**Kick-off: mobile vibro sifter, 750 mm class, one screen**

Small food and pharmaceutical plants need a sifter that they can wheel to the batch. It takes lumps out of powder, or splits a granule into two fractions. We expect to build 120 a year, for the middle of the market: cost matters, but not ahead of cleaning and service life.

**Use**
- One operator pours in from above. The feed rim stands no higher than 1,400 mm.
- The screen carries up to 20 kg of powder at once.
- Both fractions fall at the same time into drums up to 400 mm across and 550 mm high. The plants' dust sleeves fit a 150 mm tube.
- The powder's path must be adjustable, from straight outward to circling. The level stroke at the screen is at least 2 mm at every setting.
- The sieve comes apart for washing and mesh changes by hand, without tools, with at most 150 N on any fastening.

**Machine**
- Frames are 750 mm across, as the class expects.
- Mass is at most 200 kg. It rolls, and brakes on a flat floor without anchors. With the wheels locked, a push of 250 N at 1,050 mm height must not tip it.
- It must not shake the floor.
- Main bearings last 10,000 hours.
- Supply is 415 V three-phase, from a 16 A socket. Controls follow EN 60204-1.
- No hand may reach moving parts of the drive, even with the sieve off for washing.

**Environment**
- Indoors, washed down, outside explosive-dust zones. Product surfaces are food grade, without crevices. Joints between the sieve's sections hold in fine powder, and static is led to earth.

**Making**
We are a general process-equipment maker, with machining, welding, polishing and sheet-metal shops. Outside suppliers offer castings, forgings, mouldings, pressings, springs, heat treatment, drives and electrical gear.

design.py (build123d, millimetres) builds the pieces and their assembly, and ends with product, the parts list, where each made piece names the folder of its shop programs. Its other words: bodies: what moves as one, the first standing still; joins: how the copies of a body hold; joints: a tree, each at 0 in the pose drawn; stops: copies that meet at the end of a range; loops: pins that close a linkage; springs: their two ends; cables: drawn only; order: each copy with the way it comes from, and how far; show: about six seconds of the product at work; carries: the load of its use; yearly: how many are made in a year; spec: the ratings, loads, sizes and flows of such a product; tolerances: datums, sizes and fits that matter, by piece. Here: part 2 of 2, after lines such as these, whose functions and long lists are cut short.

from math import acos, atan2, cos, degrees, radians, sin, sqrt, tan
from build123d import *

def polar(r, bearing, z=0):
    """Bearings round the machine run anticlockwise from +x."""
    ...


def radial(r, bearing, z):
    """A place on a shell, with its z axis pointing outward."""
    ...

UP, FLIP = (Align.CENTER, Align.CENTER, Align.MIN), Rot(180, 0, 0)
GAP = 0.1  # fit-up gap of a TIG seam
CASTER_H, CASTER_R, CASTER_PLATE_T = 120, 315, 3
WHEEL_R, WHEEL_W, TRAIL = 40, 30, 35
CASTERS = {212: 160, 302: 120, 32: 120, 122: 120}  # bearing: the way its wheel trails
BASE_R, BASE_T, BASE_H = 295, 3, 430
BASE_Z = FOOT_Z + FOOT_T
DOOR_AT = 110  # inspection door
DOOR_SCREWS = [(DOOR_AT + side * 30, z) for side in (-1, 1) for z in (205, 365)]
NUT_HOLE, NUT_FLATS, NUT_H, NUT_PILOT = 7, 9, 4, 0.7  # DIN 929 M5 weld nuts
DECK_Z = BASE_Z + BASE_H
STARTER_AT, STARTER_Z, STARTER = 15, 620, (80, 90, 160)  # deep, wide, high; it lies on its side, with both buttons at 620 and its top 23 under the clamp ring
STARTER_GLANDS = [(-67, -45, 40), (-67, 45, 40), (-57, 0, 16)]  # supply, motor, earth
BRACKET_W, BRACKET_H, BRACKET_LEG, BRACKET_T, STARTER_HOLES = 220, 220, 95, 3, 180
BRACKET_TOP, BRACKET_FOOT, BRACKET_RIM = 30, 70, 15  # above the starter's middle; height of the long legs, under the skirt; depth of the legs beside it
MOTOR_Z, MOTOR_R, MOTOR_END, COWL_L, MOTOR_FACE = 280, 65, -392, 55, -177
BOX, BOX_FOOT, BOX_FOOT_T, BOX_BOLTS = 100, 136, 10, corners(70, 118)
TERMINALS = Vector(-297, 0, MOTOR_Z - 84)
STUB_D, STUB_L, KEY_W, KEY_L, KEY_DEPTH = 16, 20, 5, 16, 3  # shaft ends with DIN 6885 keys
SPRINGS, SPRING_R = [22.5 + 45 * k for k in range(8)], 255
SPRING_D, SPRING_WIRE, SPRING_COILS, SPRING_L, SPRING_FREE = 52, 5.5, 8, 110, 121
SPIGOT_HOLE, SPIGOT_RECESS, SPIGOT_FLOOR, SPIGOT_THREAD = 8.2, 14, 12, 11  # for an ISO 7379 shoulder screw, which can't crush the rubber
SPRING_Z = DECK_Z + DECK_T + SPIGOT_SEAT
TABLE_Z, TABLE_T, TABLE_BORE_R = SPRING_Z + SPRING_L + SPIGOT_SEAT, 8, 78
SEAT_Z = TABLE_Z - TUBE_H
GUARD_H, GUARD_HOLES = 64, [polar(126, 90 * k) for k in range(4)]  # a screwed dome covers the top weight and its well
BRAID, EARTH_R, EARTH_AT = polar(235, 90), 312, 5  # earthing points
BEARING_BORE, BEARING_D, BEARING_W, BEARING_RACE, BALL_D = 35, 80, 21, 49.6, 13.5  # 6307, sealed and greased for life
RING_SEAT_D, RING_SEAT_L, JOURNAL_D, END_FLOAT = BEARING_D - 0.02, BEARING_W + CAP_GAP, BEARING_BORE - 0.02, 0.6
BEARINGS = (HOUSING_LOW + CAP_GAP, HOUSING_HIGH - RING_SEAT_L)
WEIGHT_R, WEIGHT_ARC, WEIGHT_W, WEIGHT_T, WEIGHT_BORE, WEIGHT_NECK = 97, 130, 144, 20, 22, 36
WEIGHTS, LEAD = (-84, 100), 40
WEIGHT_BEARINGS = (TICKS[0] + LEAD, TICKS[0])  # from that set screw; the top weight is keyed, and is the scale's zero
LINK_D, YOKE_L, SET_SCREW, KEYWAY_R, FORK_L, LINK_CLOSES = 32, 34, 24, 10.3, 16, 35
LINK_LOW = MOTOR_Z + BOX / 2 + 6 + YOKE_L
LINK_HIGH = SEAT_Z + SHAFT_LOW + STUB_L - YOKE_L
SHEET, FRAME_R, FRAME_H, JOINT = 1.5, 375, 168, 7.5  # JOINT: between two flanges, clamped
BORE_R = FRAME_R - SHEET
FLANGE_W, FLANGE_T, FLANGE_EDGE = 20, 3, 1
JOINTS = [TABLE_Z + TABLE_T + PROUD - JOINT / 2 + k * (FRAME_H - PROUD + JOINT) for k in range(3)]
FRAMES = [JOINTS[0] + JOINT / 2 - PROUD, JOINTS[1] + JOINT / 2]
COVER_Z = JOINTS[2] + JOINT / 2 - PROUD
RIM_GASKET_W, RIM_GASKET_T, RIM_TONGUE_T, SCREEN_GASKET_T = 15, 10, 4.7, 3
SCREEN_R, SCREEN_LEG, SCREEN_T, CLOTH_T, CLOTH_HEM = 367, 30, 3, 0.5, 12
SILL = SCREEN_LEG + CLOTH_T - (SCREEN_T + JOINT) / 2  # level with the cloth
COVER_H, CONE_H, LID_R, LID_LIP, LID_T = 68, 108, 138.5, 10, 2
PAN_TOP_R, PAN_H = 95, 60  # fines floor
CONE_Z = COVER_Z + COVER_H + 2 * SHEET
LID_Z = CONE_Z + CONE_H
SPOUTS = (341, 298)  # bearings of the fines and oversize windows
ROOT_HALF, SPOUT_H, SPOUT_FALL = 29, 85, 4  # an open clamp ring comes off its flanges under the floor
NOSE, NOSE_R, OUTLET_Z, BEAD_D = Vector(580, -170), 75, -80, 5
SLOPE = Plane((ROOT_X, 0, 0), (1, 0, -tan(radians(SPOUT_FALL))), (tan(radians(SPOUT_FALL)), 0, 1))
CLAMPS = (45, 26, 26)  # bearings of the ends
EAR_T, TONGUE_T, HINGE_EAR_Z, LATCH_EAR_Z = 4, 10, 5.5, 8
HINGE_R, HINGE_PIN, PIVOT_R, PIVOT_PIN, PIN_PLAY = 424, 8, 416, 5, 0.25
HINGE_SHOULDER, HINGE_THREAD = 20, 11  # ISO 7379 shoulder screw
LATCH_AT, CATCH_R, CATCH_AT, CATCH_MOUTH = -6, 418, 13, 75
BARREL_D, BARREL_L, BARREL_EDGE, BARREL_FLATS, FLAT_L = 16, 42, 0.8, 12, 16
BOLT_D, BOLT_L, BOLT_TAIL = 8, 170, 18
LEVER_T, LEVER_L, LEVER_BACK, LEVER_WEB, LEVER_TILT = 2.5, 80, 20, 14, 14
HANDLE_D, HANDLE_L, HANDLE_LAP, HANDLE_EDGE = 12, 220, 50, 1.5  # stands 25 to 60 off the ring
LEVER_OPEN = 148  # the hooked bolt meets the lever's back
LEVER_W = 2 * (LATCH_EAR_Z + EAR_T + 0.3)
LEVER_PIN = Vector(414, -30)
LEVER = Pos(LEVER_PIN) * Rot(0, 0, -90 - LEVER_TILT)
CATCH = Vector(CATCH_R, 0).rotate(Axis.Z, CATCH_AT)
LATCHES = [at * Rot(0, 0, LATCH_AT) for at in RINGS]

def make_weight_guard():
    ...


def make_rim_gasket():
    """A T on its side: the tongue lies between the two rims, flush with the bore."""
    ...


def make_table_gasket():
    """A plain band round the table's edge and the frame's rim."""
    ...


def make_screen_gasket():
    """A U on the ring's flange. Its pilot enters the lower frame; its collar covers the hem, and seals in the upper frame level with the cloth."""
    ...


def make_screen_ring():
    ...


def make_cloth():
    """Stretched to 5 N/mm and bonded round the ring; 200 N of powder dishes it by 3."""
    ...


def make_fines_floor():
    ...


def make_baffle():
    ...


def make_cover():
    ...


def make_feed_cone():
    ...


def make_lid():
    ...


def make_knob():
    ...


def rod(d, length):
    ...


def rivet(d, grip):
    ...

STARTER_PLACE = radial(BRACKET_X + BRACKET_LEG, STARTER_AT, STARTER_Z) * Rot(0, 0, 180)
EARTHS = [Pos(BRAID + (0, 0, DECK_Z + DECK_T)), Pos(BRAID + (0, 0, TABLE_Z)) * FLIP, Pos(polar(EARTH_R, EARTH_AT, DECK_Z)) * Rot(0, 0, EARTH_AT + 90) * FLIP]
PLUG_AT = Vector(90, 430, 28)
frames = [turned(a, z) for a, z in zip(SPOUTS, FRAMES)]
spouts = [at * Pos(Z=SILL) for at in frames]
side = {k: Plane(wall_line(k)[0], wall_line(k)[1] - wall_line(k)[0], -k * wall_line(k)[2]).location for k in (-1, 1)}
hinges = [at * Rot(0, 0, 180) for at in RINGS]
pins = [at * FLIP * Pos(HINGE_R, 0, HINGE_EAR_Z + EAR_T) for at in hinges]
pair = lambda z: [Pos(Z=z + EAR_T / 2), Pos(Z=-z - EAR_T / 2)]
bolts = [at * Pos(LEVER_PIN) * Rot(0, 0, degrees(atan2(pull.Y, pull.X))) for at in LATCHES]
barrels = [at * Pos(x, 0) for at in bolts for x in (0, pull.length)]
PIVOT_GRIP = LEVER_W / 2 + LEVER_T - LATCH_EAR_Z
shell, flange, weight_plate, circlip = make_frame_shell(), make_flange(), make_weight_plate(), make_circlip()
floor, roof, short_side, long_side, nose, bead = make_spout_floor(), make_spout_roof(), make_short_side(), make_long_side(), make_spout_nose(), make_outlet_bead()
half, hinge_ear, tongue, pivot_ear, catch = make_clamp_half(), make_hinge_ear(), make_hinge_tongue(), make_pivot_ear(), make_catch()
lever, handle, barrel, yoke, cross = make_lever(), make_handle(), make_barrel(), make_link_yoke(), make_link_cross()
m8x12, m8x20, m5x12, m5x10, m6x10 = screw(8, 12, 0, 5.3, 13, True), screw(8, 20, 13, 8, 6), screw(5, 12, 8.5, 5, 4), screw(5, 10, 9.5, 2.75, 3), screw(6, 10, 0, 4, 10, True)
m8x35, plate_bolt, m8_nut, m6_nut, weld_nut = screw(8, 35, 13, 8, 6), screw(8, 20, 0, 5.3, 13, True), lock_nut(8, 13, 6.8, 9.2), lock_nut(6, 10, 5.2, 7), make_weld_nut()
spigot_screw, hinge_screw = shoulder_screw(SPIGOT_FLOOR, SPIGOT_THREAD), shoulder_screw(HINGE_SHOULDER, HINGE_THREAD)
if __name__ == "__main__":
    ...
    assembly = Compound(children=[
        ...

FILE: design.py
        Pos(Z=TABLE_Z + TABLE_T + GUARD_H) * FLIP * make_weight_guard(),  # Weight guard-1
        *[Pos(hole + (0, 0, TABLE_Z + TABLE_T + SHEET)) * m6x10 for hole in GUARD_HOLES],  # Guard screw with nylon patch
        *[at * shell for at in frames],  # Frame shell

        *[Pos(Z=z + k * (JOINT + FLANGE_T) / 2 - FLANGE_T / 2) * flange for z in JOINTS for k in (-1, 1)],  # Flange
        Pos(Z=JOINTS[0] - RIM_GASKET_T / 2) * make_table_gasket(),  # Table gasket-1
        Pos(Z=JOINTS[2]) * make_rim_gasket(),  # Rim gasket-1
        Pos(Z=JOINTS[1]) * make_screen_gasket(),  # Screen gasket-1
        Pos(Z=JOINTS[1] - SCREEN_T / 2) * make_screen_ring(),  # Screen ring-1
        Pos(Z=JOINTS[1] - SCREEN_T / 2 + SCREEN_LEG) * make_cloth(),  # Screen cloth-1
        spouts[0] * Pos(Z=PAN_H - SHEET) * FLIP * make_fines_floor(),  # Fines floor-1
        spouts[0] * Rot(0, 0, -ROOT_HALF) * Pos(BORE_R - GAP, 0, 0) * Rot(90, 0, 0) * make_baffle(),  # Baffle-1
        *[at * SLOPE.location * floor for at in spouts],  # Spout floor
        *[at * Pos(Z=SPOUT_H) * SLOPE.location * roof for at in spouts],  # Spout roof
        *[at * side[-1] * short_side for at in spouts],  # Short side
        *[at * side[1] * long_side for at in spouts],  # Long side
        *[at * Pos(NOSE) * nose for at in spouts],  # Spout nose
        *[at * Pos(NOSE) * Pos(Z=OUTLET_Z + BEAD_D / 2) * bead for at in spouts],  # Outlet bead
        Pos(Z=COVER_Z + COVER_H) * FLIP * make_cover(),  # Cover-1
        Pos(Z=CONE_Z) * make_feed_cone(),  # Feed cone-1
        Pos(Z=LID_Z) * FLIP * make_lid(),  # Lid-1
        Pos(Z=LID_Z + LID_T) * make_knob(),  # Knob-1
        *[at * half for at in hinges],  # Clamp half
        *[at * FLIP * half for at in hinges],  # Clamp half
        *[at * z * hinge_ear for at in hinges for z in pair(HINGE_EAR_Z)],  # Hinge ear
        *[at * tongue for at in hinges],  # Hinge tongue
        *[at * hinge_screw for at in pins],  # Hinge screw
        *[at * Pos(Z=-HINGE_SHOULDER) * FLIP * m6_nut for at in pins],  # Hinge nut
        *[at * z * pivot_ear for at in LATCHES for z in pair(LATCH_EAR_Z)],  # Pivot ear
        *[at * Rot(0, 0, CATCH_AT) * z * catch for at in LATCHES for z in pair(LATCH_EAR_Z)],  # Catch
        *[at * LEVER * lever for at in LATCHES],  # Lever
        *[at * LEVER * Pos(LEVER_L - HANDLE_LAP, LEVER_BACK + HANDLE_D / 2) * Rot(0, 90, 0) * handle for at in LATCHES],  # Handle
        *[at * way * Pos(PIVOT_R, 0, LEVER_W / 2 + LEVER_T) * rivet(PIVOT_PIN, PIVOT_GRIP) for at in LATCHES for way in (FLIP, Pos())],  # Lever rivet
        *[at * barrel for at in barrels],  # Barrel
        *[at * Pos(BOLT_L - BOLT_TAIL, 0) * Rot(0, 90, 0) * rod(BOLT_D, BOLT_L) for at in bolts],  # Draw bolt
        *[at * radial(BARREL_FLATS / 2, a, 0) * m8_nut for at in barrels for a in (0, 180)],  # Bolt nut
    ])


def c(names, *numbers):
    """Copies by piece name and number."""
    return [f"{name}-{n}" for name in names.split(", ") for n in numbers or (1,)]


def upto(n):
    return range(1, n + 1)


def put(copies, way=None, travel=100, **more):
    return {"put": copies, **({"from": list(way), "travel": travel} if way else {}), **more}


def welds(a, b):
    return [[x, y, "weld"] for x in a for y in b]


def hinge(name, on, at, axis=(0, 0, 1), **more):
    return {"name": name, "type": "hinge", "on": on, "moves": name, "at": list(at), "axis": list(axis), **more}


ABOVE, BELOW = (0, 0, 1), (0, 0, -1)
SS, FOOD, MIRROR = "stainless steel 304", "stainless steel 316", "polished stainless steel"
MADE = {
    (SS, "stainless steel"): "Foot plate, Base shell, Spring ring, Motor stand, Starter bracket, Caster pad, Door, Table, Table tube, Housing seat, Gusset, Weight guard",
    (SS, MIRROR): "Skirt, Clamp half, Hinge ear, Hinge tongue, Pivot ear, Catch, Lever, Handle",
    ("phosphor bronze", "nickel"): "Barrel",
    (FOOD, MIRROR): "Frame shell, Flange, Screen ring, Fines floor, Baffle, Spout floor, Spout roof, Short side, Long side, Spout nose, Outlet bead, Cover, Feed cone, Lid, Knob",
    ("mild steel S235", "zinc steel"): "Housing, Bearing cap, Weight, Weight plate",
    ("steel C45", "steel"): "Weight shaft",
    ("spring steel", "grey paint"): "Spring",
    ("rubber NBR", "black rubber"): "Spigot",  # 90 Shore A
}
STANDARD = {  # A2-70 stainless; the rivets are set over shims, which leave the lever free
    "ISO4017 M8x12": "Caster bolt with thread lock", "ISO4017 M6x10": "Earth screw, Guard screw with nylon patch", "ISO7380 M5x10": "Panel screw with nylon patch",
    "ISO4762 M8x20": "Motor screw with thread lock, Housing screw with thread lock", "ISO4762 M5x12": "Cap screw with thread lock",
    "ISO4762 M8x35": "Weight screw with nylon patch", "ISO4017 M8x20": "Plate bolt with nylon patch", "ISO4026 M5x6": "Set screw with thread lock",
    "ROD M8x170": "Draw bolt", "ISO7040 M8": "Bolt nut", "ISO7040 M6": "Hinge nut", "RIVET 5x6.8": "Lever rivet",
}
CASTER, MOTOR = "swivel castor 80 mm with brake, 150 kg", "bevel geared motor 415 V 550 W 1400 rpm, IEC 71, ratio 1:1"
LINK, BEARING = "telescopic double universal joint DIN 808 W, 32 x 16, needle bearings, greased for life", "ball bearing 6307-2RS C4, 35 x 80 x 21"
STARTER_NAME = "motor starter switch 415 V with 1.6 A overload, short-circuit and no-volt cut-outs and latching emergency stop, IP55"
SPONGE = "extruded antistatic food-grade silicone sponge with closed skin, spliced"  # it also earths the screen

UNITS = {  # bought as, material, finish, grams
    "Caster plate": (CASTER, "steel DC01", "zinc steel", 250), "Caster fork": (CASTER, "steel DC01", "zinc steel", 300), "Caster wheel": (CASTER, "TPU", "#7a2a22 plastic", 180),
    "Geared motor": (MOTOR, "aluminium A380", "aluminium", 11000), "Output shaft": (MOTOR, "steel C45", "steel", 130),
    "Link yoke": (LINK, "steel C45", "blackened steel", 150), "Link cross": (LINK, "steel C45", "steel", 30),
    "Link stub": (LINK, "steel C45", "blackened steel", 230), "Link sleeve": (LINK, "steel C45", "blackened steel", 350),
    "Bearing outer ring": (BEARING, "bearing steel 100Cr6", "steel", 330), "Bearing inner ring": (BEARING, "bearing steel 100Cr6", "steel", 130),
    "Key": ("parallel key DIN 6885 A 5 x 5 x 16", "steel C45", "steel", 3), "Weight key": ("parallel key DIN 6885 A 6 x 6 x 16", "steel C45", "steel", 4),
    "Circlip": ("circlip DIN 471 22 x 1.2", "spring steel", "blackened steel", 1.5),
    "Rim gasket": (f"750 mm sieve frame gasket, T-section, {SPONGE}", "foam", "black rubber", 150),
    "Table gasket": (f"750 mm sieve table gasket, 15 x 10, {SPONGE}", "foam", "black rubber", 145),
    "Screen gasket": (f"750 mm sieve screen gasket, U-section with collar, {SPONGE}", "foam", "black rubber", 300),
    "Spigot screw": ("shoulder screw ISO 7379 8 x 12, M6, with thread lock", SS, "stainless steel", 12), "Hinge screw": ("shoulder screw ISO 7379 8 x 20, M6", SS, "stainless steel", 15),
    "Weld nut": ("hexagon weld nut DIN 929 M5", SS, "stainless steel", 1.3),
    "Earth lug": ("ring terminal M6", "copper", "tin", 2), "Earth lock washer": ("serrated lock washer DIN 6798 A 6.4", SS, "stainless steel", 0.4),
    "Plug": ("mains plug IEC 60309 16 A 415 V, 3P + E", "PA6 V0", "red plastic", 130),
    "Starter": (STARTER_NAME, "PC V0", "light grey plastic", 700), "Screen cloth": ("woven wire cloth, 40 mesh, ISO 3310-1", FOOD, "stainless steel", 600),
}
pieces = {n: {"folder": n.lower().replace(" ", "_"), "material": m, "finish": f} for (m, f), names in MADE.items() for n in names.split(", ")}
pieces |= {n: {"bought": b, "material": SS, "finish": "stainless steel"} for b, names in STANDARD.items() for n in names.split(", ")}
pieces |= {n: dict(zip(("bought", "material", "finish", "grams"), unit)) for n, unit in UNITS.items()}
pieces["Link yoke"]["threads"] = [{"male": False, "d": 5, "pitch": 0.8, "from": (LINK_D / 2, 0, -SET_SCREW), "to": (KEYWAY_R, 0, -SET_SCREW)}]
for name, shoulder, thread in (("Spigot screw", SPIGOT_FLOOR, SPIGOT_THREAD), ("Hinge screw", HINGE_SHOULDER, HINGE_THREAD)):
    pieces[name]["threads"] = [{"male": True, "d": 6, "pitch": 1, "from": (0, 0, -shoulder), "to": (0, 0, -shoulder - thread)}]
pieces["Circlip"]["flexible"] = True
pieces["Weld nut"]["threads"] = [{"male": False, "d": 5, "pitch": 0.8, "from": (0, 0, -NUT_PILOT), "to": (0, 0, NUT_H)}]

EARTHING = ("Earth lug", "Earth lock washer", "Earth screw")
SPOUT = "Spout floor, Spout roof, Short side, Long side, Spout nose, Outlet bead"
WEIGHT = "Weight, Weight screw with nylon patch, Weight plate"
bodies = {
    "base": [], "springs": c("Spring", *upto(8)),
    # Frames, screen, cover and rings are only wedged together, and turn or come off when a ring is slack; one body
    "stack": c("Table, Table tube, Housing seat, Skirt, Housing, Weight guard, Screen ring, Screen cloth, Table gasket, Screen gasket, Rim gasket, Fines floor, Baffle, Cover, Feed cone")
    + c("Gusset, Guard screw with nylon patch", *upto(4))
    + c("Spigot, Spigot screw", *range(9, 17)) + c("Earth lug, Earth lock washer, Earth screw", 2) + c("Housing screw with thread lock, Flange, Hinge ear, Pivot ear, Lever rivet", *upto(6)) + c("Cap screw with thread lock", *upto(8))
    + c("Bearing cap, Bearing outer ring, Frame shell, " + SPOUT, 1, 2) + c("Clamp half, Hinge screw, Hinge nut", 1, 2, 3),
    "lid": c("Lid, Knob"),
    "motor": c("Output shaft, Link yoke, Set screw with thread lock"),
    "lower cross": c("Link cross"), "link stub": c("Link stub"), "link sleeve": c("Link sleeve"), "upper cross": c("Link cross", 2),
    "rotor": c("Weight shaft, Key, Weight key") + c("Bearing inner ring, Circlip", 1, 2) + c(WEIGHT + ", Link yoke, Set screw with thread lock", 2) + c("Plate bolt with nylon patch", 3, 4),
    "lead": c(WEIGHT) + c("Plate bolt with nylon patch", 1, 2),
}
joints = [
    hinge("motor", "base", (0, 0, MOTOR_Z + BOX / 2)),
    {**hinge("pitch", "base", (0, 0, SPRING_Z + SPRING_L / 2), polar(1, SPRINGS[0]), range=[-1, 1], flexes="Spring-1", holds_by="load"), "moves": "springs"},
    {**hinge("sway", "springs", (0, 0, SPRING_Z + SPRING_L / 2), polar(1, SPRINGS[2]), range=[-1, 1], flexes="Spring-3", holds_by="load"), "moves": "stack"},
    hinge("rotor", "stack", (0, 0, SEAT_Z + BEARINGS[0] + BEARING_W / 2)),
    hinge("lower cross", "motor", (0, 0, LINK_LOW), (1, 0, 0)),
    hinge("link stub", "lower cross", (0, 0, LINK_LOW), (0, 1, 0)),
    {"name": "link sleeve", "type": "slide", "on": "link stub", "moves": "link sleeve", "at": (0, 0, LINK_LOW + 65), "axis": ABOVE},  # follows the stack
    hinge("upper cross", "link sleeve", (0, 0, LINK_HIGH), (0, 1, 0)),
    hinge("lead", "rotor", (0, 0, SEAT_Z + WEIGHTS[0] + WEIGHT_T / 2), holds_by=["Weight-1", "Weight shaft-1"]),
    {"name": "lid", "type": "slide", "on": "stack", "moves": "lid", "at": (0, 0, LID_Z), "axis": ABOVE, "range": [0, 120], "loose": True},
]
loops = [{"between": ["upper cross", "rotor"], "at": (x, 0, LINK_HIGH), "axis": (1, 0, 0)} for x in (-11, 11)]  # both pins of the upper cross

# All welds are TIG; those that touch the product are blended and polished
joins = [
    *welds(c("Foot plate"), c("Base shell, Motor stand") + c("Caster pad", *upto(4))), *welds(c("Base shell"), c("Spring ring, Starter bracket")),
    *welds(c("Base shell"), c("Weld nut", *upto(4))), *welds(c("Starter bracket"), c("Weld nut", 5, 6)),
    *welds(c("Table"), c("Table tube, Skirt, Flange")), *welds(c("Table tube"), c("Housing seat")), *welds(c("Table, Table tube, Housing seat"), c("Gusset", *upto(4))),
    *welds(c("Fines floor"), c("Frame shell, Baffle")), *welds(c("Baffle"), c("Frame shell")), *welds(c("Cover"), c("Feed cone") + c("Flange", 6)), *welds(c("Lid"), c("Knob")),
    ["Screen cloth-1", "Screen ring-1", "glue"], ["Weight-2", "Weight shaft-1", "clamp"],
    *[[outer, "Housing-1", "press"] for outer in c("Bearing outer ring", 1, 2)], *[[clip, "Weight shaft-1", "snap"] for clip in c("Circlip", 1, 2)],
]

base_steps = [
    put(c("Foot plate")), put(c("Caster pad", *upto(4)), BELOW), put(c("Motor stand"), ABOVE), put(c("Base shell"), ABOVE, 200),
    *[put(c("Weld nut", k), polar(-1, a), 20) for k, (a, _) in enumerate(DOOR_SCREWS, 1)], put(c("Spring ring"), ABOVE),
    {"group": "bracket", "steps": [put(c("Starter bracket")), put(c("Weld nut", 5, 6), polar(-1, STARTER_AT), 30)]}, put(["@bracket"], polar(1, STARTER_AT)),
    *[put(c("Caster plate, Caster fork, Caster wheel", k), BELOW) for k in upto(4)],
    *[put(c("Caster bolt with thread lock", n), path=[(0, 0, -13), polar(80, a + corner), (0, 0, -110)])
      for n, (a, corner) in enumerate(((a, corner) for a in CASTERS for corner in (225, 135, 315, 45)), 1)],
    put(c("Geared motor, Output shaft"), (-1, 0, 0), 420), put(c("Motor screw with thread lock", *upto(4)), ABOVE, 30),
    put(c("Starter"), polar(1, STARTER_AT)), put(c("Panel screw with nylon patch", 5, 6), polar(1, STARTER_AT), 20),
    put(c("Plug"), ABOVE), *[put(c(name), ABOVE) for name in EARTHING],
    *[put(c(name, 3), path=[(0, 0, -200), polar(150, EARTH_AT)]) for name in EARTHING],  # in under the starter's bracket, then up behind it
    put(c("Link yoke, Link cross", 1, 2) + c("Link stub, Link sleeve"), ABOVE), put(c("Set screw with thread lock"), (1, 0, 0), 15),
    put(c("Spigot", *upto(8)), ABOVE), put(c("Spigot screw", *upto(8)), ABOVE), put(c("Spring", *upto(8)), ABOVE),
]
exciter_steps = [
    put(c("Housing")), put(c("Bearing outer ring, Bearing inner ring", 1), BELOW), put(c("Weight shaft"), ABOVE, 220), put(c("Bearing outer ring, Bearing inner ring", 2), ABOVE),
    *[step for k, way in ((1, BELOW), (2, ABOVE)) for step in (put(c("Bearing cap", k), way), put(c("Cap screw with thread lock", *range(4 * k - 3, 4 * k + 1)), way, 30))],
]
table_steps = [
    put(c("Table")), put(c("Table tube"), BELOW), put(c("Gusset", *upto(4)), BELOW), put(c("Housing seat"), BELOW), put(c("Flange"), ABOVE), put(c("Skirt"), BELOW),
    put(c("Spigot", *range(9, 17)), BELOW), put(c("Spigot screw", *range(9, 17)), BELOW), *[put(c(name, 2), BELOW) for name in EARTHING],
    {"group": "exciter", "steps": exciter_steps}, put(["@exciter"], ABOVE, 220), put(c("Housing screw with thread lock", *upto(6)), ABOVE),
    put(c("Weight key"), polar(1, WEIGHT_BEARINGS[1]), 10),
    *[step for k, way, turn in zip((1, 2), (BELOW, ABOVE), WEIGHT_BEARINGS) for step in (
        put(c("Weight", k), way), put(c("Circlip", k), way, 30), put(c("Weight screw with nylon patch", k), polar(1, turn - 90), 40),
        put(c("Weight plate", k), way), put(c("Plate bolt with nylon patch", 2 * k - 1, 2 * k), way, 30))],
    put(c("Key"), (1, 0, 0), 10), put(c("Weight guard"), ABOVE), put(c("Guard screw with nylon patch", *upto(4)), ABOVE, 30),
]

frame_steps = []
for k, bearing in enumerate(SPOUTS, 1):
    floor_, roof_, short_, long_, nose_, bead_ = c(SPOUT, k)
    joins += welds(c("Frame shell", k), c("Flange", 2 * k, 2 * k + 1) + [floor_, roof_, short_, long_])
    joins += welds([floor_, roof_], [short_, long_, nose_]) + welds([nose_], [short_, long_, bead_])
    spout_steps = [put([nose_]), put([bead_], BELOW), put([floor_], ABOVE, 120), put([short_, long_], ABOVE), put([roof_], ABOVE)]
    frame_steps.append([
        put(c("Frame shell", k)), put(c("Flange", 2 * k), BELOW), put(c("Flange", 2 * k + 1), ABOVE),
        *([put(c("Fines floor"), ABOVE, 200), put(c("Baffle"), ABOVE, 200)] if k == 1 else []),
        {"group": f"spout {k}", "steps": spout_steps}, put([f"@spout {k}"], polar(1, bearing))])

clamp_steps = []
for k, (bearing, z, latch) in enumerate(zip(CLAMPS, JOINTS, LATCHES), 1):
    rear, front, two = c("Clamp half", k), c("Clamp half", k + 3), (2 * k - 1, 2 * k)
    pivot, pin, hook = [(latch * Pos(at)).position for at in ((PIVOT_R, 0), LEVER_PIN, CATCH)]
    along, out = (hook - pin).normalized(), polar(1, bearing - LATCH_AT)
    bodies |= {f"half {k}": front + c("Hinge tongue", k) + c("Catch", *two), f"lever {k}": c("Lever, Handle", k),
               f"bolt {k}": c("Draw bolt", k) + c("Barrel", *two) + c("Bolt nut", *range(4 * k - 3, 4 * k + 1))}
    joints += [hinge(f"lever {k}", "stack", pivot, BELOW, range=[0, LEVER_OPEN]), hinge(f"bolt {k}", f"lever {k}", pin), hinge(f"half {k}", "stack", polar(-HINGE_R, bearing, z))]
    loops.append({"between": [f"bolt {k}", f"half {k}"], "at": hook, "axis": ABOVE})
    joins += welds(rear, c("Hinge ear, Pivot ear", *two)) + welds(front, c("Hinge tongue", k) + c("Catch", *two)) + welds(c("Lever", k), c("Handle", k))
    clamp_steps.append([
        {"group": f"front half {k}", "steps": [put(front), put(c("Hinge tongue", k), polar(-1, bearing)), put(c("Catch", *two), out)]},
        put([f"@front half {k}"], polar(1, bearing + 90), 450, turn={"at": (0, 0, z), "axis": BELOW, "angle": 180}),
        {"group": f"rear half {k}", "steps": [
            put(rear), put(c("Hinge ear", *two), polar(-1, bearing)), put(c("Pivot ear", *two), out),
            {"group": f"handle {k}", "steps": [put(c("Lever", k)), put(c("Handle", k), out)]}, put([f"@handle {k}"], out),
            put(c("Lever rivet", two[0]), ABOVE, 20), put(c("Lever rivet", two[1]), BELOW, 20)]},
        put([f"@rear half {k}"], polar(1, bearing + 90), 450), put(c("Hinge screw", k), ABOVE, 35), put(c("Hinge nut", k), BELOW, 20), put(c("Barrel", *two), ABOVE, 45),
        put(c("Bolt nut", *range(4 * k - 3, 4 * k + 1)), along.cross(Vector(BELOW)), 30), put(c("Draw bolt", k), along, BOLT_L)])

for k, (bearing, way) in enumerate(CASTERS.items(), 1):
    bodies |= {f"swivel {k}": c("Caster fork", k), f"wheel {k}": c("Caster wheel", k)}
    joints += [hinge(f"swivel {k}", "base", polar(CASTER_R, bearing, CASTER_H - 16)),
               hinge(f"wheel {k}", f"swivel {k}", polar(CASTER_R, bearing) + polar(TRAIL, way, WHEEL_R), polar(1, way + 90))]

order = [
    *base_steps, {"group": "table", "steps": table_steps},
    put(["@table"], ABOVE, 350, aside={copy: (0, 0, -STUB_L - 5) for copy in c("Link yoke, Link cross", 2) + c("Link sleeve")}),
    put(c("Set screw with thread lock", 2), path=[(15, 0, 0), (-30, 50, -90), polar(450, DOOR_AT)]),
    put(c("Table gasket"), ABOVE), {"group": "lower frame", "steps": frame_steps[0]}, put(["@lower frame"], ABOVE, 200), *clamp_steps[0],
    {"group": "screen", "steps": [put(c("Screen ring")), put(c("Screen cloth"), ABOVE), put(c("Screen gasket"), ABOVE)]}, put(["@screen"], ABOVE),
    {"group": "upper frame", "steps": frame_steps[1]}, put(["@upper frame"], ABOVE, 200), *clamp_steps[1],
    put(c("Rim gasket"), ABOVE), {"group": "cover", "steps": [put(c("Cover")), put(c("Flange", 6), BELOW), put(c("Feed cone"), ABOVE)]}, put(["@cover"], ABOVE), *clamp_steps[2],
    {"group": "lid", "steps": [put(c("Lid")), put(c("Knob"), ABOVE)]}, put(["@lid"], ABOVE),
    {"put": c("Door"), "path": [polar(15, DOOR_AT), (0, 0, -30), polar(150, DOOR_AT)]}, *[put(c("Panel screw with nylon patch", k), polar(1, a), 20) for k, (a, _) in enumerate(DOOR_SCREWS, 1)],
]

glands = [(STARTER_PLACE * Pos(at)).position for at in STARTER_GLANDS]
lugs = [(at * Pos(19, 0, 2.5)).position for at in EARTHS]
cables = [
    {"d": 9, "finish": "black rubber", "through": [["base", PLUG_AT, (1, 0, 0)], ["base", glands[0], ABOVE]]},
    {"d": 9, "finish": "black rubber", "through": [["base", glands[1], BELOW], ["base", glands[1] + (0, 0, -190), BELOW],
                                                   *[["base", polar(BASE_R + 15, a, BASE_Z + 6), polar(1, a + 90)] for a in (50, 80, 110, 140)],
                                                   ["base", TERMINALS + (-20, 58, 0), (0, -1, 0)]]},  # motor, with its earth; it lies on the foot
    {"d": 4, "finish": "copper", "through": [["base", lugs[0], (1, 0, 0)], ["stack", lugs[1], (-1, 0, 0)]]},  # earth braid
    {"d": 3, "finish": "green plastic", "through": [["base", glands[2], BELOW], ["base", polar(BASE_R + 50, STARTER_AT, STARTER_Z + BRACKET_TOP - BRACKET_H - 35), polar(-1, STARTER_AT)], ["base", polar(EARTH_R, EARTH_AT + 10, DECK_Z - 70), ABOVE], ["base", lugs[2], polar(1, EARTH_AT - 90)]]},  # earth wire
]

THROW, PHASE = 0.4, SPRINGS[0] - sum(WEIGHT_BEARINGS) / 2
running = [{"move": {"motor": a, "pitch": -THROW * sin(radians(PHASE - a)), "sway": -THROW * cos(radians(PHASE - a))}, "seconds": 0.11, "steady": True} for a in range(90, 2880, 90)]
show = [{"move": {"lid": 100}, "seconds": 0.7}, *running, {"move": {"motor": 2880, "pitch": 0, "sway": 0}, "seconds": 0.3}, {"move": {"lever 3": 140}, "seconds": 1.2}]

product = {
    "name": "Vibro sifter", "yearly": 120, "pieces": pieces, "bodies": bodies, "joins": joins, "joints": joints, "loops": loops, "order": order,
    "springs": [{"copy": f"Spring-{k}", "from": ["base", polar(SPRING_R, a, SPRING_Z)], "to": ["stack", polar(SPRING_R, a, SPRING_Z + SPRING_L)]} for k, a in enumerate(SPRINGS, 1)],
    "stops": [{"joint": f"lever {k}", "at": at, "between": c(pair, k)} for k in upto(3) for at, pair in ((0, "Lever, Clamp half"), (LEVER_OPEN, "Lever, Draw bolt"))],
    "tolerances": {"Housing": {"features": [{"at": (RING_SEAT_D / 2, 0, z + BEARING_W / 2), "size": [-0.019, 0.011]} for z in BEARINGS]},  # 80 N7
                   "Weight shaft": {"features": [{"at": (JOURNAL_D / 2, 0, z + BEARING_W / 2), "size": [-0.005, 0.011]} for z in BEARINGS]}},  # 35 g6
    "cables": cables, "show": show,
    "carries": [{"on": ["Screen cloth-1"], "newtons": 200}],
    "spec": {"volts": 415, "watts": 550, "rpm": 1400, "size": [None, None, 1270], "use": "indoor",  # three-phase, 1.5 A a line
             "work": [{"drive": "motor", "by": "motor", "out": "rotor", "travel": 360, "newtons": 1500, "rated": 3750}],
             "loads": [{"joint": "motor", "newton_metres": 3.75}],
             "flows": [{"of": "air", "bar": 0, "in": (0, 0, start), "out": (NOSE + (0, 0, z + SILL + OUTLET_Z + 15)).rotate(Axis.Z, a), "bore": 60}
                       for start, a, z in zip((JOINTS[1] + 10, CONE_Z + 15), SPOUTS, FRAMES)]},
}
